We need a machine that stores sealed sample buckets and sorts them for coal labs at power stations. Today people carry them about and mix up the batches. It should read each bucket's tag, hold at least 28 buckets, and send out a batch in the order the lab asks for, with any called bucket out within a minute. We're a start-up with two labs waiting, so use parts we can buy from stock. After that, plan on 30 machines a year. It's a mid-priced product.

The buckets are part of the job: 25 litres, dust-tight, with an ISO 18000-6C tag. The lab's lid opener takes a bucket up to 300 x 380 mm and 560 mm high. It presses on the lid and has a magnet above it. A full bucket weighs about 42 kg, but design every place for 60. Buckets arrive on our trolley, four at a time in two rows 460 mm apart, and it can only dock at the back right corner. They leave at the front on the lab's conveyor. Both run at 720 mm above the floor and line up within 25 mm.

We get a floor area 5.1 m long and 4 m wide, with pipes at 2 m. Everything has to come in through a doorway 1.8 m wide. Floors can be 15 mm out of level, and the slab limits us to 2 tonnes with empty buckets. Supply is 400 V three-phase, 3.5 kW at most. There's coal dust everywhere, so electrical enclosures must be IP54. If the power fails or someone hits the stop, no bucket may roll on. The site will fence the area and give us a gate switch.

**Design reasoning**

**What the brief comes down to**

A 60 kg bucket weighs 589 N. On plastic soles with a friction of about 0.22, a queue of eight pushes with 8 x 589 x 0.22 = 1,040 N. The 2 m ceiling, the doorway and the trolley's corner settle the layout.

**Layout**

1. **Roller lanes with a shuttle at each end.** A gantry crane could reach any bucket directly. Over buckets at conveying height it needs 720 + 2 x 500 = 1,720 mm under its gripper, which leaves 280 mm for gripper, hoist and bridge. Storing on the floor frees that height, but then every bucket hangs from a hoist that must not let go. Rollers keep the buckets standing.

2. **Six lanes, three to a module, at the trolley's spacing of 460 mm.** Four lanes store eight buckets each, so 32 in all. The middle lane of each module stays free for passing and re-sorting.

3. **Two modules, each 1,396 mm wide.** One bed of 2,800 mm wouldn't pass the doorway on its feet.

4. **Control gear in a portal over the bed.** A cabinet beside the bed would block the side cover that comes off to reach the rollers' bolts. The portal's floor is at 1,265 mm. Lids pass 44 mm below it, and 36 mm below the hinges.

5. **An offset rear track.** It runs 562 mm past the bed's far side to meet the trolley. Its shuttle carries two rows of two buckets and serves lanes three to six. The front shuttle carries one bucket and serves all six.

**Moving a full module**

6. **One gearmotor per module.** A drive per lane would need six motors and split rollers. Instead, 38 rollers of 50 mm span all three lanes at 76.2 mm pitch, which is six chain pitches, so equal chain loops link them.
   - Needed: 16 held buckets slip with 2,100 N, or an estimated 2,700 N with chain losses.
   - Available: 140 N m x 14/23 / 0.025 m = 3,400 N from a 0.75 kW worm gearmotor.
   - The two rollers under the drive chain get 15 mm axles and larger bearings.

7. **Releasing one bucket from a queue.** Each lane end has a stop blade and, 234 mm behind it, a hold blade. Buckets meet nose to nose at 258 mm. That leaves 32 mm between the wider parts of their soles, where the hold blade rises.
   - Springs lift the blades and power draws them down, so a dead lane is shut.
   - An S355 finger welded to the frame backs each blade, so the actuator is spared most of the push. The soles meet the blade about 8 mm above the finger's tip, which raises the finger's load to 1,040 x 69 / 61 = 1,180 N. At its 8 x 12 mm neck that is 1,180 x 26 / 192 = 160 MPa.
   - A loaded blade would stick, so the module must first back off 10 mm. It must also creep up to the blades, because a full queue at full speed could bend one. Neither move is in the model's sequence yet.

**Shuttles**

8. **Profile rails and a toothed belt.** Each shuttle runs on two size 20 rails, 690 mm apart. The rail seats are ground after welding, since welding pulls the frame out of true.
   - Needed: the rear shuttle, about 150 kg plus four buckets, is 390 kg. At 1 m/s² it takes 390 N plus wiper friction.
   - Available: 1.27 N m x 30 x 0.9 / 0.0407 m = 840 N from a 0.4 kW servo with a 30:1 gearhead.

9. **Decks.** Two 60 kg buckets slip with 259 N. A 90 W gearmotor gives 12.5 x 14/23 / 0.025 = 304 N. That leaves 45 N for chain losses, which are still to be worked out; if they take more, the decks need a stronger gearmotor.

10. **Handover.** Guides stand 316 to 320 mm apart round a 275 mm bucket. Their ends are mitred 10 mm at 45 degrees. Side play of 20.5 mm plus the mitre catches a bucket up to 30 mm off line.

**Buckets**

11. **Stainless body, plastic lid.** The 1.2 mm body holds about 29 L, so 25 L leaves headroom. A steel lid would shield the tag beneath it, so the lid is ABS. Two bolts of magnetic 430 stainless, with one spring between them, lock it. The opener's magnet draws them back. The 8 mm acetal sole lets a bucket slide on turning rollers.

**How it is made, at 30 a year**

- Frames: S235 tube with 2 or 3 mm walls and laser-cut plate, welded and powder-coated. Joints need straight cuts and open access for the torch.
- Covers, columns and doors: sheet of 1.5 or 2 mm, laser-cut and folded. Thin sheet takes clinch nuts and tube takes rivet nuts.
- Guide housings: one aluminium extrusion sawn to three lengths. Their 34 end caps a machine, about 1,000 a year, are moulded with 1 degree of draft.
- Lids: moulded, because bosses, ribs and rim come in one piece.
- Tail drum, axle and sleeves: turned. Belt clamp: milled.
- Bought: rollers, chains, gearmotors, servos, rails, belts, blade actuators, sensors, castors and control gear.

**Cables**

- Power and the motors' encoder leads run down the far column, the other signals down the near one. Both cross under the bed in troughs.
- Each shuttle is fed through a cable chain of 90 mm bend radius.
- The stop button opens a safety relay and two contactors in series. That cuts the drives, sets their spring brakes and lets the blades rise. The gate switch goes in series with the button.

**Assembly and service**

1. Weld and coat the frames. Grind the rail seats before coating, and mask them.
2. Fit feet, side plates, blades, sensors and gearmotor to each module, then rollers and chains.
3. Fit guides and covers, bolt the modules together and lay the divider over the joint. It lifts off to reach the inner chains.
4. Fit rails, servo and belt to each track, then the shuttle. Tie the tracks to the bed.
5. Wire the portal, lower it over the bed by crane and strap it down. On site, under the 2 m pipes, roll it in from the front on its castors instead, with its levelling feet screwed up 30 mm. Screwed down again, they lift it off the castors to the bed's height, and it is strapped down. The front track then goes on last, because its shuttle's hood stands higher than the portal's floor. The portal's castors stand only 320 mm apart under a high cabinet, so it could tip as it rolls. It must get outriggers for the move, their reach worked out from its weighed centre of gravity.
6. Connect cables, test the stop circuit and teach the lanes and the place of the lab's conveyor.

The doors swing down to 165 degrees, where friction stays hold them. The front shuttle must first be parked clear.

**Check against the brief**

| Target | Verdict |
|---|---|
| 28 buckets | Met: 32 |
| Batch in the order asked for | The layout allows it: at most seven buckets stand ahead of a called one, and a free lane takes eight. The sorting program is to be written and tested |
| Called bucket out in a minute | Missed deep in a lane, where those ahead must first be set aside. From the head of a lane it takes about 25 s of travel. Could the lab call each batch ahead, so that it waits in order in a free lane? |
| 60 kg at any place | Drives of modules and tracks met, as worked above; those of the decks open until their chain losses are known; frames to be load-tested |
| Opener's 300 x 380 x 560 mm | Size met: 258 x 333 x 501 mm with soles and handles. Unlocking by the magnet is to be tested |
| Dust-tight bucket | To be tested |
| Tag reading | To be tested: one antenna over each shuttle lane |
| 720 mm height, 25 mm line-up | Height met. Line-up not yet shown for buckets coming in: 30 mm, less about 3 mm for the shuttle's own error, leaves 27 mm, and that only suffices if the 25 mm includes any play on the trolley. Does it? The shuttle's error is to be measured, and the mitres lengthened if they fall short. Going out, 20.5 mm of side play adds to the error, 25 + 3 + 20.5 = 48.5 mm in all. So the shuttle is taught where the lab's conveyor really stands, which leaves 23.5 mm, and the handover is to be tested |
| 5.1 x 4 x 2 m | Met: 4.58 x 3.60 x 1.80 m |
| 1.8 m doorway | Met: widest section 1.4 m |
| 15 mm floor error | Met by the levelling feet of bed, tracks and portal (18 mm up or down). On its castors the portal would need shims, so they hang 18 mm clear of the floor |
| 2 tonnes | About 1.65 t estimated with 32 empty buckets. It could come out over a tenth heavier; to be weighed |
| 400 V, 3.5 kW | To be tested: ratings add to 3.3 kW before losses, so the controller must stagger the drives |
| IP54 | To be tested |
| Nothing rolls without power | Brakes and blades provide it; to be tested |
| Mid-range price | Not costed; parts and tooling are to be priced for 30 a year before release |
| Parts from stock | Not shown: suppliers must confirm delivery, first of the sprung blade actuators. Lids, end caps, guide housings, their rub bars and the lid locks' cases need tooling, which the two waiting labs' dates must allow for |

**Weak spots still open**

- The rear shuttle can't reach lanes one and two. Lane one therefore fills and empties from the front, last in, first out, and batches must be stored with that in mind. Whether that suits the labs depends on your answer about calling ahead.
- The shuttles run in the open and depend on the site's fence. The machine mustn't run until that stands and its gate switch is wired in and tested.

The model that follows doesn't have the portal's outriggers yet. We can't release the machine before they are in and you have answered the questions about calling batches ahead and the trolley's play.

design.py (build123d, millimetres) builds the pieces and their assembly, and ends with product, the parts list, where each made piece names the folder of its shop programs. Its other words: bodies: what moves as one, the first standing still; joins: how the copies of a body hold; joints: a tree, each at 0 in the pose drawn; stops: copies that meet at the end of a range; loops: pins that close a linkage; couples: gears, screws, belts and cables; springs: their two ends; cables: drawn only; order: each copy with the way it comes from, and how far; show: about six seconds of the product at work; carries: the load of its use; yearly: how many are made in a year; spec: the ratings, loads, sizes and flows of such a product; drives: what moves each axis; tools: tool points with their payload. Part 1 of 5:

FILE: design.py
"""Sample bucket sorting system: two roller modules of three lanes, a shuttle at each end and a portal cabinet."""

import math
from collections import defaultdict

from build123d import *

# X runs along the lanes toward the front shuttle, Y across them. Sizes that end in _Z are heights above the floor.

UP, DOWN, FRONT, REAR, NEAR, FAR = (0, 0, 1), (0, 0, -1), (1, 0, 0), (-1, 0, 0), (0, -1, 0), (0, 1, 0)
SIDES = (-1, 1)
CLEAR = {3: 3.4, 4: 4.5, 5: 5.5, 6: 6.6, 8: 9, 10: 11, 12: 13}  # ISO 273 clearance holes
THREAD_PITCH = {3: 0.5, 4: 0.7, 5: 0.8, 6: 1, 8: 1.25, 10: 1.5, 16: 2}
SHEET, THIN = 2, 1.5
WIDE_R, TRAY_R = 6, 3  # inside radii of the long folds: skirts and columns, doors and hoods
RIVET_NUT_L = {5: 11.5, 6: 14}  # countersunk rivet nuts for tube
RIVET_HOLE = {5: 7, 6: 9}
CLINCH = {3: 4.2, 5: 6.4, 6: 8.7, 8: 10.5}  # holes for clinch nuts in sheet
LEAD_HOLE, EDGE_LIP = 8, 2  # a grommet's hole for a single lead, and the rubber over a window's edge


def polar(radius, angle):
    return radius * math.cos(math.radians(angle)), radius * math.sin(math.radians(angle))


# Rollers and chains, the same on bed and decks. Across a conveyor, y counts from its outer face.
CONVEY_Z, ROLLER_D, ROLLER_WALL, AXLE_D = 720, 50, 1.5, 12
HEAVY_AXLE_D = 15  # the two rollers under a module's drive chain run on 6202 bearings
AXIS_Z = CONVEY_Z - ROLLER_D / 2
CHAIN_PITCH, CHAIN_ROLLER, CHAIN_PLATE, CHAIN_INSIDE, CHAIN_W, TOOTH_W = 12.7, 8.51, 11, 7.75, 17, 7.2  # ISO 606 08B-1
ROLLER_PITCH = 6 * CHAIN_PITCH
ROLLER_TEETH, DRIVE_TEETH = 14, 23
DRIVE_DROP = 160.7  # closes a chain of 50 links
DRIVE_Z = AXIS_Z - DRIVE_DROP
ROWS, ROLLER_HEAD = (13, 34), 46  # the two sprockets and the start of the tube, from the axle's end
FRAME_Y, FRAME_T = 17, 4
WEB_Y = FRAME_Y + FRAME_T
COVER_Z, COVER_W, LIP_Z, NOTCH_Z = 765, 72, 728, 685
FRAME_TOP_Z = COVER_Z - SHEET
GUIDE_T, GUIDE_H, GUIDE_Z = 10, 30, 746
DECK_Z = 455  # top of the bed's base and of a shuttle's floor
MOUNT_T, MOUNT_Y, MOUNT_H, MOUNT_HALF, MOUNT_WING = 5, 88, 100, 67, 115  # gearmotor bracket
MOUNT_BOLTS = [(x, DRIVE_Z + z) for x in (-98, 98) for z in (-32, 32)]
MOTOR_BOLTS, MOTOR_PILOT, WORM_SHAFT, DECK_SHAFT, MOTOR_HUB = 73.5, 60, 25, 18, 30
SPROCKET_Y, SPROCKET_HUB, SPROCKET_END = WEB_Y + ROWS[1] - MOUNT_Y, 50, -9  # from the gearmotor's face
KEYS = {18: (6, 6, 25, 3.5, 2.8), 20: (6, 6, 25, 3.5, 2.8), 25: (8, 7, 40, 4, 3.3)}  # DIN 6885 A by shaft: width, height, length, depths in shaft and hub
WORM_AXIS, WORM_LEADS = (-63, 70), (25, 105, -136)  # the motor under its size 63 gearbox, and where its leads go in

# Bed
BED_X, BED_L, BED_ROLLERS = -964, 2896, 38
MIDDLE_Y, MODULE_W, MODULE_GAP, LANE_PITCH = 1600, 1396, 8, 460
MODULE_Y = [MIDDLE_Y + s * (MODULE_W + MODULE_GAP) / 2 for s in SIDES]
LANES = (-LANE_PITCH, 0, LANE_PITCH)
TUBE, WALL, LIGHT_WALL, BRACE, STRINGER_H = 60, 3, 2, 40, 40
BEAM_Y, BEAM_L = MODULE_W / 2 - WEB_Y - TUBE / 2, BED_L - 12
UNDER_Z = DECK_Z - TUBE
LEG_X, LEG_Z, BRACE_Z, PAD_T, GUSSET = 1335, 143, 150, 16, 50
LEGS = (-LEG_X, 0, LEG_X)
FOOT_D, FOOT_THREAD, END_FOOT_Y = 100, 16, BEAM_Y - 85
FOOT_H = {"Bed": 170, "Track": 130}  # each screws 18 up or down
PLATE_Z, PLATE_BOLT_Z = 402, 442
PLATE_BOLTS = [440 * k for k in range(-3, 4)]
SKIRT_Z, SKIRT_SCREW_Z, SKIRT_SCREWS = 430, 745, (-725, -120, 700, 1305)
DIVIDER_HALF, SPACER_W, SPACER_H, SPACERS, SPACER_SCREW = MODULE_GAP / 2 + COVER_W, 40, 30, (-1340, 0, 1340), 12
GUIDE_END, GUIDE_SCREW_END, GUIDE_SCREW_PITCH, WEAR_X = BED_L / 2 - 3, 45, 480, (-590, -305)  # the divider's guides have a steel length
GUIDES = {"Bed guide": (-GUIDE_END, GUIDE_END), "Rear divider guide": (-GUIDE_END, WEAR_X[0] - 0.5), "Steel guide": WEAR_X, "Front divider guide": (WEAR_X[1] + 0.5, GUIDE_END)}
DIVIDER_GUIDES = list(GUIDES)[1:]
GUIDE_MOUTHS = {piece: [s for s, x in zip(SIDES, span) if x == s * GUIDE_END] for piece, span in GUIDES.items()}  # the ends that face a shuttle are mitred
PROP_GAPS, PROP_D, PROP_L, PROP_LUG = (-7, -5), 10, 270, 20  # two studs stand under the steel length, in these roller gaps
PANEL_SCREWS = (BED_L / 2 - 25, BED_L / 2 - 50)
DRIVE_X, GUARD_X, GUARD_L, GUARD_W, GUARD_Z, GUARD_SCREW = -14 * ROLLER_PITCH, -1109, 196, 155, 92, 45
MODULE_TIE_X, PORTAL_TIE_X, TRACK_TIE_Y, TIE_W, TIE_T, TIE_BOLTS = 600, 1200, 400, 100, 5, (-30, 30)
TROUGH_X, TROUGH_W, TROUGH_H = 1075, 140, 60
POD_W, POD_Z, POD_TOP_Z, POD_BAR_H, POD_T, POD_SHOULDER = 120, 730, 790, 48, 2, 8
CAP_L, CAP_BEVEL, CAP_HOLLOW, CAP_SPIGOT, CAP_WALL, CAP_PLAY = 12, 40, 33, 10, 2, 0.1  # the bevelled ends of a guide housing
TEE_T, TEE_W, TEE_HEAD, DECK_POST_T, DECK_POST_H = 10, 30, 20, 20, 40  # the posts under the housings
POD_BAR_Z = (POD_Z + POD_TOP_Z) / 2
PODS = {"Plain": 285, "Long": 460, "Deck": 750}  # lengths of the guide housings with their ends
POD_POSTS = {"Plain": (-90.2, 62.2), "Long": (-145.2, 83.4), "Deck": (-250, 250)}  # from a housing's middle
POD_ROW = [("Plain", -11), ("Plain", -3), ("Plain", 5), ("Long", 14)]  # with the roller gap of the first post
LOW_BAR_L, LOW_BAR_H, LOW_BAR_Z, LOW_BAR_X, LOW_GAPS = 200, 20, 745, -1300, (-17, -16)  # the thin bars at the rear end, and the roller gaps of their posts
# Each lane end has an escapement: the stop blade halts the first bucket, and the hold blade rises behind it to keep the queue back.
STOP_X, HOLD_X, STOP_STROKE, BLADE_T, BLADE_FORK, BLADE_SCREW = 1292, 1058, 30, 5, (52, 100), 12
STOP_L, STOP_W, STOP_H, STOP_HEAD, STOP_Z, STOP_BOLTS = 84, 44, 150, 20, 485, [(s * 30, 20) for s in SIDES]  # the actuator
ANVIL_T, ANVIL_FINGER, ANVIL_PLAY, ANVIL_ARM = 8, 12, 0.2, (28, 72)  # one plate backs both blades and carries their actuators, whose bolts set the play
SADDLE_W, SADDLE_DEEP, SADDLE_PLAY = 88, 54, 0.25  # the anvil straddles its cross beam, and is welded to three of its walls
ACTUATOR_X = {"stop": STOP_X - (BLADE_T + STOP_L) / 2, "hold": HOLD_X + (BLADE_T + STOP_L) / 2}
ACTUATOR_Y = (ANVIL_T + STOP_W) / 2
EYE_X, EYE_Y, DECK_EYE_X = 16 * ROLLER_PITCH, 100, 3 * ROLLER_PITCH
ARM_REACH, ARM_H, ARM_W, ARM_T, ARM_SCREWS, SENSOR_THREAD = LEG_X - EYE_X, 90, 30, 3, (-8, 10), 12
SENTRIES, SENTRY_Y, SENTRY_W, SENTRY_H, SENTRY_SCREW = (-1030, -720), 48, 50, 110, 15
SENTRY_LEAD = (50, 13.5)

# Tracks. Here x counts outward from the middle between the rails, y from the middle of the track.
CAR_OFFSET = 1840  # from the middle of the bed
TRACK_L = {"Front": 2940, "Rear": 2520}
TRACK_Y = {"Front": MIDDLE_Y, "Rear": MODULE_Y[1]}
GAUGE, TRACK_IN, TRACK_OUT, TRACK_TOP_Z, TRACK_Z, TRACK_GAP = 345, -377, 443, 425, 150, 5
TRACK_MIDDLE = (TRACK_IN + TRACK_OUT) / 2
FLAT = 40  # the lesser side of the track's 60 x 40 tubes
TUB_T = 3
TUB_Z = DECK_Z - TUB_T
RAIL_W, RAIL_H, RAIL_PITCH, RAIL_SINK, RAIL_END = 20, 17.5, 60, 8.5, 52  # size 20 profile rail
BLOCK_W, BLOCK_L, BLOCK_H, BLOCK_BOLTS = 44, 77.5, 30, (32, 36)
RAIL_Z, SEAT_W, SEAT_T, SEAT_STOCK = TUB_Z - BLOCK_H, 30, 9.5, 0.5  # both seats of a track are ground to one plane after welding
BEAM_TOP_Z = RAIL_Z - SEAT_T
BEAM_UNDER_Z = BEAM_TOP_Z - FLAT
SLEEPER_END, PILLAR_END, SLEEPER_OUT, TRACK_FEET, END_SCREW = 270, 170, 422, (-335, 390), 20
END_TIE_W, END_TIE_Z = 100, BEAM_UNDER_Z - FLAT
STUB, STUB_Z, STUB_PITCH, FENCE_STUB = 20, 390, 485, (12, 40)
STUB_ROW = {"Front": (1365, 6), "Rear": (970, 5)}  # the first bolt of an outer skirt, and their number
BLOCK_END, BUFFER_END, BUFFER_PLATE = 50, 30, (50, 8, 37)  # from a track's end to a block at the end of its travel, and to the buffer plate
BUFFER_D, BUFFER_L, BUFFER_STUD, BUFFER_X, BUFFER_Z, BUFFER_SEAT = 40, 30, (8, 20), GAUGE - 63, 410, 22  # inside each rail, high in the trough
STRIKER_W, STRIKER_L, STRIKER_H, STRIKER_T = 60, 90, 70, 5  # a U under the shuttle's floor meets each buffer
BELT_Z, BELT_W, BELT_BACK, BELT_PITCH, PULLEY_TEETH, PULLEY_END = 270, 30, 2.2, 8, 32, 130  # HTD 8M
PULLEY_R, PULLEY_HALF, PULLEY_FLANGE, FLANGE_T = 40, 19, 92, 3
BELT_TOP_Z = BELT_Z + PULLEY_R + BELT_BACK
SERVO_PLATE_T, SERVO_SHAFT, SERVO_PILOT, SERVO_PCD, SERVO_L = 8, 20, 60, 76, 235
SERVO_X, SERVO_KEY_Y, SERVO_SCREW_Y = -TUBE / 2 - SERVO_PLATE_T, -24, -14
SERVO_BOLTS = [polar(SERVO_PCD / 2, 45 + 90 * k) for k in range(4)]
TAIL_AXLE, TAIL_AXLE_L, TAIL_BEARING, TAIL_BEARING_W, TAIL_BORE, LEAD_IN = 17, 112, 35, 10, 30, 0.5  # 6003-2RS
AXLE_FIT, SEAT_FIT = TAIL_AXLE - 0.01, TAIL_BEARING - 0.02  # g6 and N7
SLEEVE_D, SLEEVE_BORE, SLEEVE_L = 22, 17.5, TUBE / 2 - PULLEY_HALF - 0.4
CHEEK_T, CHEEK_Z, TENSION_X, TAIL_PLATE_T, TAIL_PLATE_Y = 6, 160, 46, 8, 56
BOX_X, BOX_W, BOX_END, BOX_L, BOX_H, BOX_SCREW = -190, 200, 195, 135, 135, 70  # the servo's cover
CLAMP_W, CLAMP_L, CLAMP_T, CLAMP_SCREWS, HANGER_T, HANGER_L, SHOE_W = 64, 96, 15, (48, 64), 8, 480, 70
GROOVES, GROOVE_W, GROOVE_L, GROOVE_DEEP, CHANNEL_W = 11, 5.2, 35.2, 3.4, 30.4  # take the belt's teeth
DRAG_X, DRAG_W, DRAG_H, DRAG_R, DRAG_FIXED, DRAG_LEAD, DRAG_LINK, DRAG_WALL = -62, 40, 26, 90, 130, 100, 40, 3
DRAG_Z = TRACK_Z + SHEET + DRAG_H / 2
DRAG_TOP_Z = DRAG_Z + 2 * DRAG_R + DRAG_H / 2 + DRAG_WALL
DRAG_LOOP = {"Front": -780, "Rear": -88}
DRAG_SCREWS = [(DRAG_X + s * 11, DRAG_LINK / 2) for s in SIDES]
TRAY_L, TRAY_Y, TRAY_W, TRAY_H = 1420, -520, 50, 20
WAY_Y, WAY_Z, WAY, WAY_R = 330, 240, (170, 80), 12  # the cable way in the inner skirt
VANE_X, VANE_Z, VANE_W, HOME_IN = GAUGE - ARM_REACH, 312.5, 40, 130
BRAKING = {"Front": 13, "Rear": 30}  # from an overtravel switch to the buffer; a laden shuttle stops in 10 and 25
FENCE, FENCE_Z, FENCE_X, FENCE_L, FENCE_POST_Y, FENCE_FOOT, FENCE_BOLT = 40, 610, 415, 1240, 575, (50, 90, 5), 33

# Shuttles
CAR_L, DECK_ROLLERS = 764, 10
CAR_W = {"Front": 560, "Rear": 1020}
CAR_Y = {"Front": -555, "Rear": 402}  # where each stands on its track
BLOCK_Y = {"Front": 200, "Rear": 420}
INNER_Y, DECK_L, DECK_BOLT_X, DECK_BOLT_Y, DECK_EYE_Y = 11, 750, 200, 24, 180
LEDGE_W, DECK_FOOT, DECK_LUG, DECK_CAP_T = 35, (60, 12), (30, 8), 6  # flats that are welded to the deck frames: lengths and thicknesses
CAR_SCREWS = [(s * 262, 490) for s in SIDES]
CAR_TOP_SCREWS, CAR_GUIDE_SCREWS = [(s * x, 42) for s in SIDES for x in (170, 347)], (-330, 0, 330)
CAR_LANE_W, GUIDE_SPACER_D = 316, 25  # spacers bring a shuttle's guides in to the width of a storage lane
GUIDE_SPACER_L = (CAR_W["Front"] - CAR_LANE_W) / 2 - COVER_W - GUIDE_T
CAR_GUIDE_Y = COVER_W + GUIDE_SPACER_L
HOOD_Z, HOOD_H, HOOD_POST, HOOD_POST_Y, HOOD_SCREW_Z, PANE_T = 1316, 58, 40, 26, 1282, 2
HOOD_POST_X = 127
HOOD_POSTS = {"Front": (-HOOD_POST_X, HOOD_POST_X), "Rear": (-305, HOOD_POST_X)}
HOOD_EAVE, HOOD_POST_TOP_Z = 34, 1294
LEAD_X, LEAD_Y, LEAD_Z = 136, 13.5, 482  # the antenna's lead runs between cover and frame
ANTENNA, ANTENNA_T, ANTENNA_SCREW = 170, 20, 70
SOCKETS, SOCKET_H = [(x, y) for y in (-30, -10, 10, 30) for x in (-45, -15, 15, 45)], 8
JUNCTION, JUNCTION_AT, JUNCTION_X, FLOOR_HOLE = (120, 80, 55), (-190, 125), 930, (DRAG_X, 166)
CROSSING_X, CROSSING_D, LEAD_WAY = 110, 50, 20  # cable ways in the deck frames

# Buckets
BUCKET_L, BUCKET_W, BUCKET_H, BUCKET_R, BUCKET_T, BUCKET_SEAM = 225, 275, 494, 22, 1.2, 0.2
LID_L, LID_W, LID_H, LID_R, LID_WALL, GASKET_T, DRAFT = 255, 305, 43, 36, 3, 6, 1
GASKET_SQUEEZE, GASKET_OUT = 2.4, 3.5  # the rim sinks a quarter into the foam once the bolts' play is taken up and the lid has given
LID_TOP = BUCKET_H - GASKET_SQUEEZE + GASKET_T + LID_WALL
SOLE_L, SOLE_W, SOLE_T, SOLE_SCREWS, SOLE_SINK = BUCKET_L + 1, 180, 8, (-70, 70), 0.5
QUEUE_PITCH, NOSE_W = LID_L + 3, 50  # buckets in a queue meet nose to nose, which leaves room for a blade beside the noses
SPIGOT, SPIGOT_H, SPIGOT_T = 0.5 + BUCKET_T, 10, 2  # the lid's rib, inside the bucket's outline
NOTCH_W, NOTCH_H, NOTCH_DEEP = 40, 14, 8
LOCK_SCREW, LOCK_BOSS_H, LOCK_L, LOCK_WALL, LOCK_PLAY, KEEPER, TAG_Y = 32, 14, 180, 2, 0.2, (5, 40, 4), 65
LOCK_SCREWS = [(s * (LOCK_L / 2 - 7), t * LOCK_SCREW) for s in SIDES for t in SIDES]  # near the lid's stiff rim
LOCK_BOSS, LOCK_PILOT, BOSS_RIB = 9, 3.3, (1.8, 9)  # for 4.2 tapping screws; a rib ties each boss to the spigot
BOLT_T, BOLT_H, BOLT_STROKE, BOLT_LUG, BOLT_STUD = 6, 8, 6, (6, 10), 3.2
SPRING_WIRE, SPRING_D, SPRING_FREE, SPRING_FITTED = 0.5, 5, 30, 24  # DIN 2098; it pushes each bolt out with 2 N
LOCK_TOP = -LID_WALL - LOCK_BOSS_H
BOLT_TOP, BOLT_TIP = LOCK_TOP - LOCK_WALL - LOCK_PLAY, BUCKET_L / 2 - BUCKET_T - 0.5
HANDLE_H, HANDLE_L, HANDLE_OUT, HANDLE_D, HANDLE_R, HANDLE_PLATE, HANDLE_PLATE_T = 405, 140, 22, 8, 14, (165, 38), 3
AT_STOP = STOP_X - BLADE_T / 2 - SOLE_L / 2
BED_BUCKETS = (-1031, AT_STOP)  # along the bed, in each storage lane
CAR_BUCKETS = {"Front": (50,), "Rear": (-220, 42)}

# Portal. Here x and y count from its middle; on a column, y counts from the outer face.
PORTAL_L, PORTAL_W, PORTAL_Z, ROOF_W = 3200, 432, 1800, 440
FACE_X = PORTAL_W / 2
COLUMN_D, COLUMN_LIP, COLUMN_Z, COLUMN_FOOT_T = 120, 45, 128, 8
CABINET_Z, CABINET_TOP_Z, SILL_Z, CABINET_HALF = 1265, PORTAL_Z - SHEET, 1290, PORTAL_L / 2 - COLUMN_D
DOOR_L, DOOR_T, DOOR_TOP_Z, DOOR_PITCH, DOOR_SWING = 1062, 16, 1782, 1065, 165
DOOR_LOW_Z = CABINET_Z + 1
DOOR_X, DOOR_H, DOOR_Z = FACE_X + 1 + DOOR_T, DOOR_TOP_Z - DOOR_LOW_Z, (DOOR_TOP_Z + DOOR_LOW_Z) / 2
BAY_L = {"End": CABINET_HALF - DOOR_PITCH / 2, "Middle": DOOR_PITCH}
BAYS = [k * (CABINET_HALF - BAY_L["End"] / 2) for k in (-1, 0, 1)]
WALL_T, PORTAL_BOLT_X, PORTAL_BOLT_Z, NUT_BAR = 3, 190, (1340, 1720), (36, 10, 420)
WALL_WINDOW, WINDOW_R, WINDOW_X, WINDOW_Z = (160, 190), 15, {"End": -85, "Middle": -95}, 1390
HINGE_Y, HINGE_L, HINGE_LEAF, HINGE_T, HINGE_KNUCKLE, HINGE_SCREWS = 330, 80, 42, 2, 8, [(-29, s * 25) for s in SIDES]
HINGE_X, HINGE_Z = DOOR_X - 6, CABINET_Z - HINGE_KNUCKLE / 2
STAY_W, STAY_T, STAY_PIN, STAY_SHOULDER, STAY_PLAY, STAY_BOSS_H = 18, 3, 8, 4, 0.15, 25
STAY_EYE, STAY_POST = (-40, 100), (-55, 220)  # the stay's pins on the door and on the cabinet's wall, from the hinge line
# On the wall's pin, disc springs in series clamp the stay between two washers, so that a door stays where it is left
FRICTION_SHOULDER, FRICTION_T, DISCS, DISC_D, DISC_BORE, DISC_T, DISC_FREE = 8, 0.5, 5, 16, 8.2, 0.7, 1.15
DISC_FITTED = (FRICTION_SHOULDER - STAY_T - 2 * FRICTION_T) / DISCS
RIB_W, RIB_T, RIB_SPAN = 20, 6, (50, 480)
DOOR_TUBE, DOOR_BRACE_L, DOOR_BRACE_Z = (20, 30), 880, 1700  # a T of tubes keeps each door from twisting
PULL, PULL_CUT, PULL_Z = (30, 135), (24, 125), 1745
RAIL_DEEP, RAIL_WIDE, SEAL_W, TONGUE_L, TONGUE_T = 30, 40, 14, 25, 3
TONGUE_Z = FACE_X - RAIL_DEEP - DOOR_X  # from a door's face to the back of the top rail
SCREEN, SCREEN_Z, SCREEN_CUT, SCREEN_SCREWS = (340, 250), 1412, (306, 216), (324, 234)
BUTTON_Z, BUTTON_HOLE, LAMP_X, LAMP_Z, LAMP, LAMP_SCREW = 1172, 22.3, -194, 946, (20, 125), 45
ISOLATOR_Z, ISOLATOR_BACK, INLET_Z, INLET = 1100, 70, 220, 25
CASTOR_X, CASTOR_Y, CASTOR_D, CASTOR_W, CASTOR_TRAIL, CASTOR_PLATE, CASTOR_BOLTS = 160, 68, 80, 30, 20, (85, 100), (60, 80)
CASTOR_H = COLUMN_Z - COLUMN_FOOT_T
CASTOR_LIFT, PORTAL_FOOT_X = 18, 280  # the portal stands on levelling feet beside its castors, which hang clear of the floor
CASTOR_AXLE = CASTOR_D / 2 + CASTOR_LIFT - CASTOR_H  # from the underside of a column's foot
TAPE_T, OUTLET_SLIT_Z = 1.5, 8
EARTH_H, COLUMN_EARTH, BAY_EARTH, DOOR_EARTH, BED_EARTH_X, TUB_EARTH_X = 16, (-25, 1230), (60, -200), (50, 1355), 700, -180  # earth studs
COVER_SCREWS = [(s * 194, z) for s in SIDES for z in (160, 690, 1220)]
OUTLET_X, OUTLET_Z, OUTLET, OUTLET_R = BED_X + TROUGH_X - FACE_X, 360, (132, 50), 12
STRAP_X, STRAP_SPAN = BED_X + PORTAL_TIE_X - FACE_X, MODULE_Y[0] - BEAM_Y
BACKPLATE, BACKPLATE_Z, BOSS, BOSS_H, BOSS_AT = (880, 430), 1530, 20, 15, (840, 390)
BACKPLATE_X = -FACE_X + SHEET + BOSS_H + SHEET
DIN_L, DIN_Y, DIN_W, DIN_H, DIN_SCREWS = 800, 100, 35, 7.5, (-380, 0, 380)  # EN 60715 rail
GEAR = {"Controller": (130, 100, 75), "I/O module": (70, 100, 75), "Motion controller": (80, 100, 75), "Network switch": (30, 115, 80), "Tag reader": (110, 100, 60),
        "Inverter": (68, 142, 110), "Servo drive": (45, 170, 150), "Breaker": (54, 85, 70), "Mains filter": (50, 130, 85), "Contactor": (45, 80, 90),
        "Safety relay": (22.5, 100, 115), "Power supply": (80, 125, 125), "Terminal row": (130, 55, 60), "Signal terminal row": (130, 100, 60)}  # width, height, depth
GEAR_ROWS = [["Controller", "I/O module", "I/O module", "Motion controller", "Network switch", "Tag reader", "Signal terminal row"],
             [*["Inverter"] * 5, *["Servo drive"] * 2],
             ["Power supply", "Safety relay", "Terminal row", "Contactor", "Contactor", "Mains filter", "Breaker"]]
GEAR_GAP = 18
BOARD_L, BOARD_W, BOARD_T, BOARD_HOLES, BOARD_STANDOFF = 120, 80, 1.6, (110, 70), 10
BOARDS_AT, HEADER_H = [(x, -50) for x in (-190, -30, 130, 290)], 12


def roller_xs(count):
    return [(k - (count - 1) / 2) * ROLLER_PITCH for k in range(count)]


def pitch_radius(teeth):
    return CHAIN_PITCH / 2 / math.sin(math.pi / teeth)


def rail_length(end):
    return TRACK_L[end] - 2 * RAIL_END


def rail_holes(end):
    count = int(rail_length(end) - 30) // RAIL_PITCH + 1
    return [(k - (count - 1) / 2) * RAIL_PITCH for k in range(count)]


def half_travel(end):
    return TRACK_L[end] / 2 - BLOCK_END - BLOCK_Y[end] - BLOCK_L / 2


def striker_y(end):
    return TRACK_L[end] / 2 - BUFFER_END - BUFFER_L - half_travel(end)


def switch_ys(end):
    """Overtravel, home, overtravel."""
    trip = half_travel(end) - BRAKING[end] + VANE_W / 2
    return (-trip, HOME_IN - half_travel(end), trip)


def pulley_y(end):
    return TRACK_L[end] / 2 - PULLEY_END


def fence_ys():
    """The middles of the two lengths of the rear guard rail."""
    return [s * (TRACK_L["Rear"] / 4 - TRACK_GAP / 2) for s in SIDES]


def stub_points(end, x):
    first, count = STUB_ROW[end]
    return [(x, first - k * STUB_PITCH, STUB_Z) for k in range(count)]


def guide_screws(piece):
    """Evenly spaced along a guide bar."""
    first, last = GUIDES[piece][0] + GUIDE_SCREW_END, GUIDES[piece][1] - GUIDE_SCREW_END
    spaces = math.ceil((last - first) / GUIDE_SCREW_PITCH)
    return [first + (last - first) * k / spaces for k in range(spaces + 1)]


def track_tie_y(end):
    return TRACK_TIE_Y + (MODULE_Y[1] - MIDDLE_Y if end == "Front" else 0)


def hood_size(end):
    return HOOD_POSTS[end][1] - HOOD_POSTS[end][0] + 2 * HOOD_EAVE, CAR_W[end] - 2 * (HOOD_POST_Y - HOOD_POST / 2 - THIN)


def deck_lanes(end):
    return (0,) if end == "Front" else (-LANE_PITCH / 2, LANE_PITCH / 2)


def deck_roller_length(end):
    return CAR_W[end] - 2 * WEB_Y if end == "Front" else CAR_W[end] / 2 - WEB_Y - INNER_Y - FRAME_T


# ---------------------------------------------------------------- Features that many pieces share

def aim(point, way):
    """A place whose z axis points along way."""
    return Plane(origin=point, z_dir=way).location


def grid(a, b):
    return [(s * a / 2, t * b / 2) for s in SIDES for t in SIDES]


def block(xs, ys, zs, mode=Mode.ADD):
    with Locations((min(xs), min(ys), min(zs))):
        Box(abs(xs[1] - xs[0]), abs(ys[1] - ys[0]), abs(zs[1] - zs[0]), align=Align.MIN, mode=mode)


def pegs(d, points, way, length, mode=Mode.ADD):
    with Locations(*[aim(point, way) for point in points]):
        Cylinder(d / 2, length, align=(Align.CENTER, Align.CENTER, Align.MIN), mode=mode)


def holes(d, points, way, depth):
    pegs(d, points, way, depth, Mode.SUBTRACT)


def blind_holes(d, points, way, depth):
    """Tapped holes that end in the drill's point."""
    holes(d, points, way, depth)
    core = d - THREAD_PITCH[d]
    with Locations(*[aim(Vector(point) + Vector(way) * depth, way) for point in points]):
        Cone(core / 2, 0, 0.3 * core, align=(Align.CENTER, Align.CENTER, Align.MIN), mode=Mode.SUBTRACT)


def nut_seats(points, way, d=5, wall=LIGHT_WALL):
    """Countersunk holes for rivet nuts, drilled along way."""
    with Locations(*[aim(point, -Vector(way)) for point in points]):
        CounterSinkHole(RIVET_HOLE[d] / 2, RIVET_HOLE[d] / 2 + 1, depth=wall, counter_sink_angle=90)


def windows(plane, points, size, radius, depth):
    with BuildSketch(plane) as cut:
        with Locations(*points):
            RectangleRounded(*size, radius)
    extrude(cut.sketch, amount=depth, both=True, mode=Mode.SUBTRACT)


def outline(plane, points):
    turn = sum(a[0] * b[1] - a[1] * b[0] for a, b in zip(points, points[1:] + points[:1]))
    with BuildSketch(plane) as shape:
        Polygon(*(points if turn > 0 else points[::-1]), align=None)
    return shape.sketch


def folded(plane, points, thickness, radius=None):
    """The section of a folded sheet. The points run along one face; the metal lies to their left."""
    radius = radius or thickness
    face = [Vector(*point) for point in points]
    ways = [(b - a).normalized() for a, b in zip(face, face[1:])]
    lefts = [Vector(-way.Y, way.X) for way in ways]
    shifts = [lefts[0], *[(a + b) / (1 + a.dot(b)) for a, b in zip(lefts, lefts[1:])], lefts[-1]]
    back = [point + shift * thickness for point, shift in zip(face, shifts)]
    with BuildSketch(plane) as section:
        Polygon(*[(p.X, p.Y) for p in face + back[::-1]], align=None)
        for k in range(1, len(face) - 1):
            outside = ways[k - 1].cross(ways[k]).Z > 0
            fillet(section.vertices().sort_by_distance(face[k])[0], radius + thickness * outside)
            fillet(section.vertices().sort_by_distance(back[k])[0], radius + thickness * (not outside))
    return section.sketch


def tray(length, width, depth, thickness):
    """A sheet with four flanges folded down from its top face at z = 0; the flanges nearly meet at the corners."""
    for plane, across, along in ((Plane.XZ, length, width), (Plane.YZ, width, length)):
        section = folded(plane, [(across / 2, -depth), (across / 2, 0), (-across / 2, 0), (-across / 2, -depth)], thickness, TRAY_R)
        extrude(section, amount=along / 2 - thickness - TRAY_R, both=True)


def hollow(plane, width, height, wall):
    """EN 10219 hollow section."""
    with BuildSketch(plane) as section:
        RectangleRounded(width, height, 2 * wall)
        RectangleRounded(width - 2 * wall, height - 2 * wall, wall, mode=Mode.SUBTRACT)
    return section.sketch


def plain_tube(plane, width, height, wall, length):
    with BuildPart() as tube:
        extrude(hollow(plane, width, height, wall), amount=length / 2, both=True)
    return tube.part


def channel(length, width, height, wall):
    """A cold-formed U along x, with its back on z = 0."""
    block((-length / 2, length / 2), (-width / 2, width / 2), (0, height))  # its corners are drawn sharp
    block((-length / 2, length / 2), (wall - width / 2, width / 2 - wall), (wall, height), Mode.SUBTRACT)


def turned(points, axis=Axis.Z):
    """Revolves an outline of (radius, place along the axis)."""
    plane = {"X": Plane.YX, "Y": Plane.XY, "Z": Plane.XZ}["XYZ"[list(axis.direction).index(1)]]
    revolve(outline(plane, points), axis)


def hexagon(across_flats, z0, z1, mode=Mode.ADD):
    with BuildSketch(Plane.XY.offset(z0)) as section:
        RegularPolygon(across_flats / 2, 6, major_radius=False)
    extrude(section.sketch, amount=z1 - z0, mode=mode)


# ---------------------------------------------------------------- Standard parts

def shank(d, length):
    return [(d / 2, 0), (d / 2, -length), (0, -length)]


def make_cap_screw(d, length):  # ISO 4762
    head, key = {3: (5.5, 2.5), 4: (7, 3), 5: (8.5, 4), 6: (10, 5), 8: (13, 6)}[d]
    with BuildPart() as screw:
        turned([(0, d), (head / 2, d), (head / 2, 0), *shank(d, length)])
        hexagon(key, 0.45 * d, d, Mode.SUBTRACT)
    return screw.part


def make_button_screw(d, length):  # ISO 7380
    head, key = {4: (7.6, 2.5), 5: (9.5, 3), 6: (10.5, 4)}[d]
    with BuildPart() as screw:
        turned([(0, 0.55 * d), (0.42 * d, 0.55 * d), (0.45 * head, 0.22 * d), (head / 2, 0), *shank(d, length)])
        hexagon(key, 0.2 * d, d, Mode.SUBTRACT)
    return screw.part


def make_hex_bolt(d, length):  # ISO 4017
    flats, head = {5: (8, 3.5), 6: (10, 4), 8: (13, 5.3), 10: (16, 6.4)}[d]
    with BuildPart() as bolt:
        turned([(0, 0), *shank(d, length)])
        hexagon(flats, 0, head)
    return bolt.part


def make_flange_bolt():  # DIN 6921 M8 x 16
    with BuildPart() as bolt:
        turned([(0, 2.5), (6.5, 2.5), (8.5, 1.2), (8.5, 0), *shank(8, 16)])
        hexagon(13, 2, 8)
    return bolt.part


def make_sunk_screw(d, length):  # ISO 10642
    with BuildPart() as screw:
        turned([(0, 0), (1.12 * d, 0), (d / 2, -0.62 * d), *shank(d, length)[1:]])
        hexagon(0.6 * d, -0.45 * d, 0, Mode.SUBTRACT)
    return screw.part


def make_set_screw(d, length):  # ISO 4026
    with BuildPart() as screw:
        turned([(0, 0), *shank(d, length)])
        hexagon(d / 2, -0.6 * d, 0, Mode.SUBTRACT)
    return screw.part


def make_nut(d, flats, height):
    with BuildPart() as nut:
        hexagon(flats, 0, height)
        Hole(d / 2)
    return nut.part


def make_lock_nut():  # ISO 7040 M6
    with BuildPart() as nut:
        hexagon(10, 0, 5.2)
        turned([(0, 5.2), (4.7, 5.2), (4, 7), (0, 7)])
        Hole(3)
    return nut.part


def make_standoff(d, flats, length, stud):
    with BuildPart() as standoff:
        hexagon(flats, 0, length)
        turned([(0, 0), *shank(d, stud)])
        holes(d, [(0, 0, length)], DOWN, 0.8 * length)
    return standoff.part


def make_key(shaft):  # DIN 6885 A; it lies along y and stands on z = 0
    width, height, length, *_ = KEYS[shaft]
    with BuildPart() as key:
        with BuildSketch():
            SlotOverall(length, width, rotation=90)
        extrude(amount=height)
    return key.part


def make_earth_stud():
    with BuildPart() as stud:
        turned([(0, 0), (8, 0), (8, 2), (6, 2), (6, 6), (3, 6), (3, EARTH_H), (0, EARTH_H)])
        hexagon(10, 6, 11)  # lugs, washer and nut are one with the stud
    return stud.part


def make_levelling_foot(height):
    with BuildPart() as foot:
        turned([(0, 0), (FOOT_D / 2, 0), (FOOT_D / 2, 5), (30, 15), (14, 27), (FOOT_THREAD / 2, 27), (FOOT_THREAD / 2, height - 1.5), (FOOT_THREAD / 2 - 1.5, height), (0, height)])
        hexagon(20, 27, 36)
    return foot.part


def make_barrel_sensor():  # M12 x 1 barrel with its plug at the bottom
    with BuildPart() as sensor:
        turned([(0, 30), (5, 30), (SENSOR_THREAD / 2, 29), (SENSOR_THREAD / 2, -20), (4.5, -20), (4.5, -32), (0, -32)])
    return sensor.part


# ---------------------------------------------------------------- Rollers, chains and gearmotors

def toothed(plane, teeth):
    """An 08B sprocket with a tooth gap straight down."""
    r, seat = pitch_radius(teeth), 0.53 * CHAIN_ROLLER
    flank = [(r - seat, 0.45 * seat), (r - 0.3 * seat, 0.95 * seat), (r + 0.19 * CHAIN_PITCH, 1.25 * seat)]  # straight flanks
    gap = [Vector(u, -v) for u, v in flank[::-1]] + [Vector(u, v) for u, v in flank]
    return outline(plane, [tuple(point.rotate(Axis.Z, 360 * k / teeth - 90))[:2] for k in range(teeth) for point in gap])


def make_roller(length, axle=AXLE_D):
    """Tube, heads and double sprocket of a conveyor roller; its axle lies along y from 0."""
    r, bore, end = ROLLER_D / 2, axle / 2 + 0.05, length - 2
    with BuildPart() as roller:
        for row in ROWS:
            extrude(toothed(Plane.XZ.offset(-row), ROLLER_TEETH), amount=TOOTH_W / 2, both=True)
        holes(36, [(0, 0, 0)], FAR, ROLLER_HEAD)
        turned([(bore, 2), (20, 2), (20, ROLLER_HEAD), (r, ROLLER_HEAD), (r, end), (bore, end), (bore, end - 15), (r - ROLLER_WALL, end - 15),
                (r - ROLLER_WALL, ROLLER_HEAD + 4), (bore, ROLLER_HEAD + 4)], Axis.Y)  # each head is one solid with its 6001 or 6202 bearing
    return roller.part


def make_roller_axle(length, d=AXLE_D):
    """The fixed axle with its M8 ends."""
    with BuildPart() as axle:
        pegs(d, [(0, 0, 0)], FAR, length)
        holes(8, [(0, 0, 0)], FAR, 20)
        holes(8, [(0, length, 0)], NEAR, 20)
    return axle.part


def chain_round(wheels):
    """A chain round wheels of (x, z, teeth), listed clockwise; a pin lies on top of the first."""
    rims = [(Vector(x, z), pitch_radius(teeth), teeth) for x, z, teeth in wheels]
    leaves = []
    for (a, ra, _), (b, rb, _) in zip(rims, rims[1:] + rims[:1]):
        leaves.append(math.degrees(math.atan2((b - a).Y, (b - a).X) + math.acos((ra - rb) / (b - a).length)))
    on = lambda k, angle: rims[k][0] + Vector(polar(rims[k][1], angle))
    pins, run = [], 0
    for k in range(len(rims)):
        after = (k + 1) % len(rims)
        start, stop = on(k, leaves[k]), on(after, leaves[k])
        straight, wrap, step = (stop - start).length / CHAIN_PITCH, (leaves[k] - leaves[after]) % 360, 360 / rims[after][2]
        while run < straight + wrap / step - 0.01:
            pins.append(start + (stop - start) * (run / straight) if run < straight else on(after, leaves[k] - (run - straight) * step))
            run += 1
        run -= straight + wrap / step
    ways = [(after - before).normalized() for before, after in zip(pins[-1:] + pins[:-1], pins[1:] + pins[:1])]
    with BuildPart() as chain:
        with BuildSketch(Plane.XZ):
            for more, mode in ((CHAIN_PLATE / 2, Mode.ADD), (-CHAIN_PLATE / 2, Mode.SUBTRACT)):
                Polygon(*[(pin.X - more * way.Y, pin.Y + more * way.X) for pin, way in zip(pins, ways)][::-1], align=None, mode=mode)
        extrude(amount=CHAIN_W / 2 - 1, both=True)  # the link plates of each side are one band
        Box(400, CHAIN_INSIDE, 600, mode=Mode.SUBTRACT)
        with BuildSketch(Plane.XZ):
            with Locations(*pins):
                RegularPolygon(CHAIN_ROLLER / 2, 8)  # the rollers
        extrude(amount=CHAIN_INSIDE / 2, both=True)
    return chain.part


def make_chain_loop():
    return chain_round([(s * ROLLER_PITCH / 2, 0, ROLLER_TEETH) for s in SIDES])


def make_drive_chain():
    return chain_round([*[(s * ROLLER_PITCH / 2, 0, ROLLER_TEETH) for s in SIDES], (0, -DRIVE_DROP, DRIVE_TEETH)])


def keyway(shaft, y):
    """Cuts the seat of a key on top of a shaft along y."""
    width, height, length, depth, _ = KEYS[shaft]
    with BuildSketch(Plane.XY.offset(shaft / 2 - depth)) as seat:
        with Locations((0, y)):
            SlotOverall(length, width, rotation=90)
    extrude(seat.sketch, amount=height, mode=Mode.SUBTRACT)


def key_middle(shaft):
    """Along a gearmotor's shaft."""
    return SPROCKET_END - 2 - KEYS[shaft][2] / 2


def shaft_end(shaft):
    return SPROCKET_END - 5 - KEYS[shaft][2]


def keyed_bore(shaft, hub, set_screw_y):
    width, *_, rise = KEYS[shaft]
    holes(shaft + 0.02, [(0, -100, 0)], FAR, 200)
    block((-width / 2, width / 2), (-100, 100), (0, shaft / 2 + rise), Mode.SUBTRACT)
    holes(6, [(0, set_screw_y, shaft / 2)], UP, (hub - shaft) / 2)


def make_drive_sprocket(bore):
    with BuildPart() as sprocket:
        extrude(toothed(Plane.XZ.offset(-SPROCKET_Y), DRIVE_TEETH), amount=TOOTH_W / 2, both=True)
        pegs(SPROCKET_HUB, [(0, SPROCKET_END, 0)], NEAR, KEYS[bore][2] + 2)
        keyed_bore(bore, SPROCKET_HUB, SPROCKET_END - 9)
    return sprocket.part


def make_gearmotor_shaft(d):
    r, hub, end = d / 2, MOTOR_HUB / 2, shaft_end(d)
    with BuildPart() as shaft:
        turned([(0, end), (r - 1, end), (r, end + 1), (r, SPROCKET_END), (hub, SPROCKET_END), (hub, 35), (30, 35), (30, 55), (0, 55)], Axis.Y)
        keyway(d, key_middle(d))
    return shaft.part


def gearmotor_face():
    """Pilot, tapped holes and the room of the output shaft, on the face at y = 0."""
    pegs(MOTOR_PILOT, [(0, 0, 0)], NEAR, 3)
    holes(8, [(x, 0, z) for x, z in grid(MOTOR_BOLTS, MOTOR_BOLTS)], FAR, 14)
    holes(MOTOR_HUB + 0.1, [(0, -3, 0)], FAR, 40)
    holes(60.2, [(0, 34.9, 0)], FAR, 20.2)


def make_worm_gearmotor():
    """Size 63 worm gearbox with a size 80 brake motor hanging under it."""
    with BuildPart() as unit:
        block((-102, 72), (22, 118), (-72, 72))
        fillet(unit.edges().filter_by(Axis.Y), 14)
        block((-48, 48), (0, 14), (-48, 48))
        pegs(80, [(0, 14, 0)], FAR, 108)
        for d, top, length in ((70, -72, 22), (120, -94, 18), (130, -112, 185), (148, -297, 115)):  # neck, flange, stator, brake and fan cowl
            pegs(d, [(*WORM_AXIS, top)], DOWN, length)
        with Locations((*WORM_AXIS, -205)):
            with PolarLocations(67, 20):
                Box(10, 3, 175)  # cooling fins
        block((-10, 46), (35, WORM_LEADS[1]), (-205, -125))  # terminal box
        gearmotor_face()
    return unit.part


def make_deck_gearmotor():
    """90 mm spur gearhead, motor and brake in line."""
    with BuildPart() as unit:
        block((-45, 45), (0, 72), (-45, 45))
        fillet(unit.edges().filter_by(Axis.Y), 5)
        pegs(86, [(0, 72, 0)], FAR, 115)
        pegs(92, [(0, 187, 0)], FAR, 50)
        block((-70, -30), (100, 170), (-30, 30))  # terminal box
        gearmotor_face()
    return unit.part


MOUNT_LINE = [(MOUNT_WING, WEB_Y + MOUNT_T), (MOUNT_HALF, WEB_Y + MOUNT_T), (MOUNT_HALF, MOUNT_Y)]
MOUNT_LINE += [(-x, y) for x, y in MOUNT_LINE[::-1]]


def make_motor_bracket():
    with BuildPart() as bracket:
        extrude(folded(Plane.XY, MOUNT_LINE, MOUNT_T), amount=MOUNT_H / 2, both=True)
        holes(MOTOR_PILOT + 0.5, [(0, MOUNT_Y, 0)], NEAR, MOUNT_T)
        holes(CLEAR[8], [(x, MOUNT_Y, z) for x, z in grid(MOTOR_BOLTS, MOTOR_BOLTS)], NEAR, MOUNT_T)
        holes(CLINCH[8], [(x, WEB_Y, z - DRIVE_Z) for x, z in MOUNT_BOLTS], FAR, MOUNT_T)
    return bracket.part


def tension_slots(x):
    with BuildSketch(Plane.XZ.offset(-FRAME_Y)) as slots:
        with Locations(*[(x + u, z) for u, z in MOUNT_BOLTS]):
            SlotOverall(CLEAR[8] + 14, CLEAR[8], rotation=90)
    extrude(slots.sketch, amount=-FRAME_T, mode=Mode.SUBTRACT)


# ---------------------------------------------------------------- Module base

def make_bed_beam():
    with BuildPart() as beam:
        extrude(hollow(Plane.YZ, TUBE, TUBE, LIGHT_WALL), amount=BEAM_L / 2, both=True)
        nut_seats([(x, -TUBE / 2, PLATE_BOLT_Z - DECK_Z + TUBE / 2) for x in PLATE_BOLTS], FAR, 6)
        nut_seats([(s * x, 0, TUBE / 2) for s in SIDES for x in PANEL_SCREWS], DOWN, 6)
        under = [x + u for x in (MODULE_TIE_X, PORTAL_TIE_X) for u in TIE_BOLTS] + [GUARD_X + s * GUARD_SCREW for s in SIDES]
        nut_seats([(s * x, 0, -TUBE / 2) for s in SIDES for x in under], UP, 6)
    return beam.part


def make_cross_beam():
    with BuildPart() as beam:
        extrude(hollow(Plane.XZ, TUBE, TUBE, WALL), amount=BEAM_Y - TUBE / 2, both=True)
        nut_seats([(x, y + EYE_Y, TUBE / 2) for y in LANES for x in ARM_SCREWS], DOWN, 5, WALL)
    return beam.part


def junction_ears(x=0, y=0, z=0):
    return [(x + s * (JUNCTION[0] / 2 + 10), y, z) for s in SIDES]


def make_stringer():
    with BuildPart() as stringer:
        extrude(hollow(Plane.YZ, TUBE, STRINGER_H, LIGHT_WALL), amount=(LEG_X - TUBE) / 2, both=True)
        nut_seats(junction_ears(JUNCTION_X - LEG_X / 2, 0, STRINGER_H / 2), DOWN)
    return stringer.part


def make_leg():
    return plain_tube(Plane.XY, TUBE, TUBE, LIGHT_WALL, UNDER_Z - LEG_Z)


def make_leg_brace():
    with BuildPart() as brace:
        extrude(hollow(Plane.XZ, BRACE, BRACE, LIGHT_WALL), amount=BEAM_Y - TUBE / 2, both=True)
        nut_seats([(0, s * TRACK_TIE_Y + y, -BRACE / 2) for s in SIDES for y in TIE_BOLTS], UP, 6)
        holes(FOOT_THREAD + 2, [(0, s * END_FOOT_Y, -BRACE / 2) for s in SIDES], UP, LIGHT_WALL)
    return brace.part


def make_foot_pad():
    with BuildPart() as pad:
        block((-TUBE / 2, TUBE / 2), (-TUBE / 2, TUBE / 2), (-PAD_T, 0))
        holes(FOOT_THREAD, [(0, 0, 0)], DOWN, PAD_T)
    return pad.part


def make_gusset():
    with BuildPart() as gusset:
        extrude(outline(Plane.XZ, [(8, 0), (GUSSET, 0), (GUSSET, 6), (6, GUSSET), (0, GUSSET), (0, 8)]), amount=FRAME_T / 2, both=True)
    return gusset.part


def tee_post(half, bar_z):
    """A T that reaches up between two rollers; the rub bars' screws go into the ends of its head."""
    z = bar_z - DECK_Z
    side = [(TEE_W / 2, 0), (TEE_W / 2, z - TEE_HEAD / 2), (half, z - TEE_HEAD / 2), (half, z + TEE_HEAD / 2)]
    with BuildPart() as post:
        extrude(outline(Plane.YZ, side + [(-y, z) for y, z in side[::-1]]), amount=TEE_T / 2, both=True)
        for s in SIDES:
            blind_holes(5, [(0, s * half, z)], (0, -s, 0), 16)
    return post.part


def make_guide_post():
    return tee_post(POD_W / 2 - POD_T, POD_BAR_Z)


def make_end_post():
    return tee_post(POD_W / 2, LOW_BAR_Z)


def make_prop_lug():
    with BuildPart() as lug:
        block((-PROP_LUG / 2, PROP_LUG / 2), (-PROP_LUG / 2, PROP_LUG / 2), (0, PROP_LUG))
        holes(PROP_D, [(0, 0, 0)], UP, PROP_LUG)
    return lug.part

def make_guide_prop():  # DIN 976
    with BuildPart() as rod:
        turned([(0, 0), *shank(PROP_D, PROP_L)])
    return rod.part


def make_cable_trough():
    with BuildPart() as trough:
        channel(2 * BEAM_Y + TUBE, TROUGH_W, TROUGH_H, THIN)
    return trough.part


def grommet_notches(xs):
    """Room in a frame's top edge for the grommets in the cover above it."""
    for x in xs:
        block((x - LEAD_HOLE, x + LEAD_HOLE), (FRAME_Y, WEB_Y), (FRAME_TOP_Z - 4, FRAME_TOP_Z), Mode.SUBTRACT)


def make_side_plate():
    with BuildPart() as plate:
        block((SHEET - BED_L / 2, BED_L / 2 - SHEET), (FRAME_Y, WEB_Y), (PLATE_Z, FRAME_TOP_Z))
        holes(CLEAR[8], [(x, FRAME_Y, AXIS_Z) for x in roller_xs(BED_ROLLERS)], FAR, FRAME_T)
        holes(CLEAR[6], [(x, FRAME_Y, PLATE_BOLT_Z) for x in PLATE_BOLTS], FAR, FRAME_T)
        holes(CLEAR[8], [(x, FRAME_Y, SKIRT_SCREW_Z) for x in SPACERS], FAR, FRAME_T)
        grommet_notches([x + SENTRY_LEAD[0] for x in SENTRIES])
        windows(Plane.XZ.offset(-FRAME_Y), [(x, 555) for x in (-730, -345, 40, 425, 810, 1195)], (335, 190), 25, FRAME_T)
        tension_slots(DRIVE_X)
    return plate.part


def side_cover(plane, bottom, hem, radius=SHEET):
    """Section of a side cover: wall, top and the lip that carries the guide bar."""
    return folded(plane, [(COVER_W, LIP_Z), (COVER_W, COVER_Z), (0, COVER_Z), (0, bottom)] + [(FRAME_Y, bottom)] * hem, SHEET, radius)


def sentry_screws(y, z):
    return [(x + s * SENTRY_SCREW, y + SENTRY_Y - 17, z) for x in SENTRIES for s in SIDES]


def sentry_holes(y):
    """For the photocell posts of a module whose outer face lies at y."""
    holes(CLINCH[5], sentry_screws(y, COVER_Z), DOWN, SHEET)
    holes(LEAD_HOLE, [(x + SENTRY_LEAD[0], y + SENTRY_LEAD[1], COVER_Z) for x in SENTRIES], DOWN, SHEET)


def lip_reliefs(y, side):
    """The ends of a lip at y are cut back, to pass the end panels."""
    for s in SIDES:
        block((s * GUIDE_END, s * BED_L / 2), (y - side * (WIDE_R + SHEET + 1), y), (LIP_Z, COVER_Z), Mode.SUBTRACT)


def make_bed_skirt(sentries=False):
    with BuildPart() as skirt:
        extrude(side_cover(Plane.YZ, SKIRT_Z, True, WIDE_R), amount=BED_L / 2, both=True)
        lip_reliefs(COVER_W, 1)
        holes(CLEAR[6], [(x, 0, SKIRT_SCREW_Z) for x in SKIRT_SCREWS], FAR, SHEET)
        holes(CLINCH[5], [(x, COVER_W, GUIDE_Z) for x in guide_screws("Bed guide")], NEAR, SHEET)
        if sentries:
            sentry_holes(0)
    return skirt.part


def divider_screws(y):
    return [(x, y, GUIDE_Z) for piece in DIVIDER_GUIDES for x in guide_screws(piece)]


def make_divider():
    """Covers the joint between the modules, and lifts off to open their inner chains and axle bolts."""
    half = DIVIDER_HALF
    with BuildPart() as divider:
        extrude(folded(Plane.YZ, [(half, LIP_Z), (half, COVER_Z), (-half, COVER_Z), (-half, LIP_Z)], SHEET, WIDE_R), amount=BED_L / 2, both=True)
        for s in SIDES:
            lip_reliefs(s * half, s)
        holes(CLEAR[6], [(x + SPACER_SCREW, 0, COVER_Z) for x in SPACERS], DOWN, SHEET)
        holes(CLINCH[5], divider_screws(-half), FAR, 2 * half)
        sentry_holes(MODULE_GAP / 2)
    return divider.part


def make_divider_spacer():
    half = MODULE_GAP / 2 + FRAME_Y
    with BuildPart() as spacer:
        block((-SPACER_W / 2, SPACER_W / 2), (-half, half), (-SPACER_H, 0))
        holes(6, [(SPACER_SCREW, 0, 0)], DOWN, SPACER_H)
        holes(8, [(0, -half, SKIRT_SCREW_Z - FRAME_TOP_Z)], FAR, 2 * half)
    return spacer.part


def lead_ins(length, ends=SIDES):
    """Mitres the ends of a guide or rub bar."""
    face = [(s * (length / 2 - GUIDE_T * (s in ends)), GUIDE_T) for s in SIDES[::-1]]
    extrude(outline(Plane.XY, [(-length / 2, 0), (length / 2, 0), *face]), amount=POD_BAR_H, both=True, mode=Mode.INTERSECT)


def guide_bar(length, screws, mouths=SIDES):
    with BuildPart() as bar:
        block((-length / 2, length / 2), (0, GUIDE_T), (-GUIDE_H / 2, GUIDE_H / 2))
        if mouths:
            lead_ins(length, mouths)
        with Locations(*[aim((x, GUIDE_T, 0), FAR) for x in screws]):
            CounterSinkHole(CLEAR[5] / 2, 5.6, counter_sink_angle=90)
    return bar.part


def make_bed_guide(piece="Bed guide"):
    first, last = GUIDES[piece]
    return guide_bar(last - first, [x - (first + last) / 2 for x in guide_screws(piece)], GUIDE_MOUTHS[piece])


def lane_notch(half_width):
    """Cuts an end wall down to the rollers, between the side covers."""
    inner = half_width - COVER_W + SHEET + 1
    with BuildSketch(Plane.YZ) as notch:
        with Locations((0, NOTCH_Z + 100)):
            RectangleRounded(2 * inner, 200, 6)
    extrude(notch.sketch, amount=CAR_L, both=True, mode=Mode.SUBTRACT)


def make_bed_end_panel():
    with BuildPart() as panel:
        extrude(folded(Plane.XZ, [(-65, DECK_Z), (0, DECK_Z), (0, FRAME_TOP_Z - 4)], SHEET), amount=MODULE_W / 2 - SHEET - 0.5, both=True)
        for s in SIDES:  # the flange ends inside the side plates
            block((-65, 0), (s * (MODULE_W / 2 - WEB_Y - 1), s * MODULE_W / 2), (DECK_Z, DECK_Z + 8), Mode.SUBTRACT)
        lane_notch(MODULE_W / 2)
        holes(CLEAR[6], [(x - BED_L / 2, s * BEAM_Y, DECK_Z) for s in SIDES for x in PANEL_SCREWS], UP, SHEET)
    return panel.part


def make_motor_guard():
    with BuildPart() as guard:
        half = GUARD_L / 2
        extrude(folded(Plane.XY.offset(GUARD_Z), [(-half, GUARD_W), (-half, 0), (half, 0), (half, GUARD_W)], THIN), amount=UNDER_Z - GUARD_Z - 8)
        extrude(folded(Plane.YZ, [(THIN, UNDER_Z - 20), (THIN, UNDER_Z), (-42, UNDER_Z)], THIN), amount=half - 2 * THIN, both=True)
        holes(CLEAR[6], [(s * GUARD_SCREW, -TUBE / 2, UNDER_Z) for s in SIDES], DOWN, THIN)
    return guard.part


def make_guard_back():
    with BuildPart() as back:
        block((-GUARD_L / 2, GUARD_L / 2), (GUARD_W, GUARD_W + THIN), (GUARD_Z, UNDER_Z - 8))
        windows(Plane.XZ.offset(-GUARD_W), [(0, GUARD_Z + 40 + 20 * k) for k in range(6)], (130, 8), 3, THIN)
    return back.part


def tie_bar(span, screws):
    with BuildPart() as bar:
        block((-span / 2 - 20, span / 2 + 20), (-TIE_W / 2, TIE_W / 2), (-TIE_T, 0))
        for s, d in zip(SIDES, screws):
            holes(CLEAR[d], [(s * span / 2, y, 0) for y in TIE_BOLTS], DOWN, TIE_T)
    return bar.part


def make_module_tie():
    return tie_bar(MODULE_W + MODULE_GAP - 2 * BEAM_Y, (6, 6))


def make_track_tie():
    return tie_bar(CAR_OFFSET - GAUGE - LEG_X, (6, 5))


# ---------------------------------------------------------------- Guide housings

def pod_outline(inset):
    """The outside of a guide housing's section, or a line inside it; z counts from the housing's lower edge."""
    y, z, shoulder = POD_W / 2 - inset, POD_TOP_Z - POD_Z - inset, POD_SHOULDER - inset * (2 - math.sqrt(2))
    return [(y, 0), (y, z - shoulder), (y - shoulder, z), (shoulder - y, z), (-y, z - shoulder), (-y, 0)]


POD_SECTION = pod_outline(0) + pod_outline(POD_T)[::-1]


def make_guide_housing(kind):
    """An extruded channel, open below."""
    with BuildPart() as housing:
        extrude(outline(Plane.YZ, POD_SECTION), amount=PODS[kind] / 2 - CAP_L, both=True)
        holes(CLEAR[5], [(x, -POD_W / 2, POD_BAR_Z - POD_Z) for x in POD_POSTS[kind]], FAR, POD_W)
    return housing.part


def cap_face(inset):
    return outline(Plane.YZ, [(y, max(z, inset)) for y, z in pod_outline(inset)])


def cap_nose():
    with BuildPart(mode=Mode.PRIVATE) as nose:
        extrude(cap_face(0), amount=CAP_L, taper=CAP_BEVEL)
    return nose.part


def make_guide_end():
    """A bevelled nose, whose spigot is glued into the housing."""
    spigot = POD_T + CAP_PLAY
    with BuildPart() as cap:
        add(cap_nose())
        extrude(cap_face(spigot), amount=-CAP_SPIGOT, taper=DRAFT)
        extrude(cap_face(spigot + CAP_WALL), amount=-CAP_SPIGOT, taper=-DRAFT, mode=Mode.SUBTRACT)
        extrude(cap_face(spigot + CAP_WALL), amount=CAP_L - CAP_WALL, taper=CAP_HOLLOW, mode=Mode.SUBTRACT)
    return cap.part


def make_deck_guide_post():
    half = POD_W / 2 - POD_T
    with BuildPart() as post:
        block((-DECK_POST_T / 2, DECK_POST_T / 2), (-half, half), (0, DECK_POST_H))
        holes(CLEAR[6], [(0, s * (INNER_Y + DECK_BOLT_Y), 0) for s in SIDES], UP, DECK_POST_H)
        for s in SIDES:
            blind_holes(5, [(0, s * half, POD_BAR_Z - POD_Z)], (0, -s, 0), 16)
    return post.part


RUB_BAR = [(0, -POD_BAR_H / 2), (GUIDE_T - 2, -POD_BAR_H / 2), (GUIDE_T, 2 - POD_BAR_H / 2), (GUIDE_T, -7), (GUIDE_T - 4, -5.5)]
RUB_BAR += [(y, -z) for y, z in RUB_BAR[::-1]]


def make_rub_bar(kind):
    """An extrusion with two rubbing faces; the screw heads lie in the groove between them."""
    length = PODS[kind] - 2 * CAP_L
    with BuildPart() as bar:
        extrude(outline(Plane.YZ, RUB_BAR), amount=length / 2, both=True)
        lead_ins(length)
        holes(CLEAR[5], [(x, 0, 0) for x in POD_POSTS[kind]], FAR, GUIDE_T)
    return bar.part


def make_short_rub_bar():
    with BuildPart() as bar:
        block((-LOW_BAR_L / 2, LOW_BAR_L / 2), (0, GUIDE_T), (-LOW_BAR_H / 2, LOW_BAR_H / 2))
        lead_ins(LOW_BAR_L)
        with Locations(*[aim((gap * ROLLER_PITCH - LOW_BAR_X, GUIDE_T, 0), FAR) for gap in LOW_GAPS]):
            CounterSinkHole(CLEAR[5] / 2, 5.6, counter_sink_angle=90)
    return bar.part


STOP_RODS = [(x, 0, 35) for x in (-28, 0, 28)]
BLADE_SEATS = [(s * STOP_L / 2, t * BLADE_SCREW, STOP_H - STOP_HEAD / 2) for s, t in grid(2, 2)]


def make_stop_actuator():
    with BuildPart() as body:
        block((-STOP_L / 2, STOP_L / 2), (-STOP_W / 2, STOP_W / 2), (0, STOP_H - STOP_HEAD))
        chamfer(body.edges().filter_by(Axis.Z), 3)
        holes(CLEAR[6], [(x, -STOP_W / 2, z) for x, z in STOP_BOLTS], FAR, STOP_W)
        holes(12.1, STOP_RODS, UP, STOP_H)
    return body.part


def make_stop_slide():
    with BuildPart() as slide:
        block((-STOP_L / 2, STOP_L / 2), (2 - STOP_W / 2, STOP_W / 2 - 2), (STOP_H - STOP_HEAD, STOP_H))
        pegs(12, [(x, y, z + 5) for x, y, z in STOP_RODS], UP, STOP_H - 50)
        holes(6, BLADE_SEATS[:2], FRONT, 14)
        holes(6, BLADE_SEATS[2:], REAR, 14)
    return slide.part
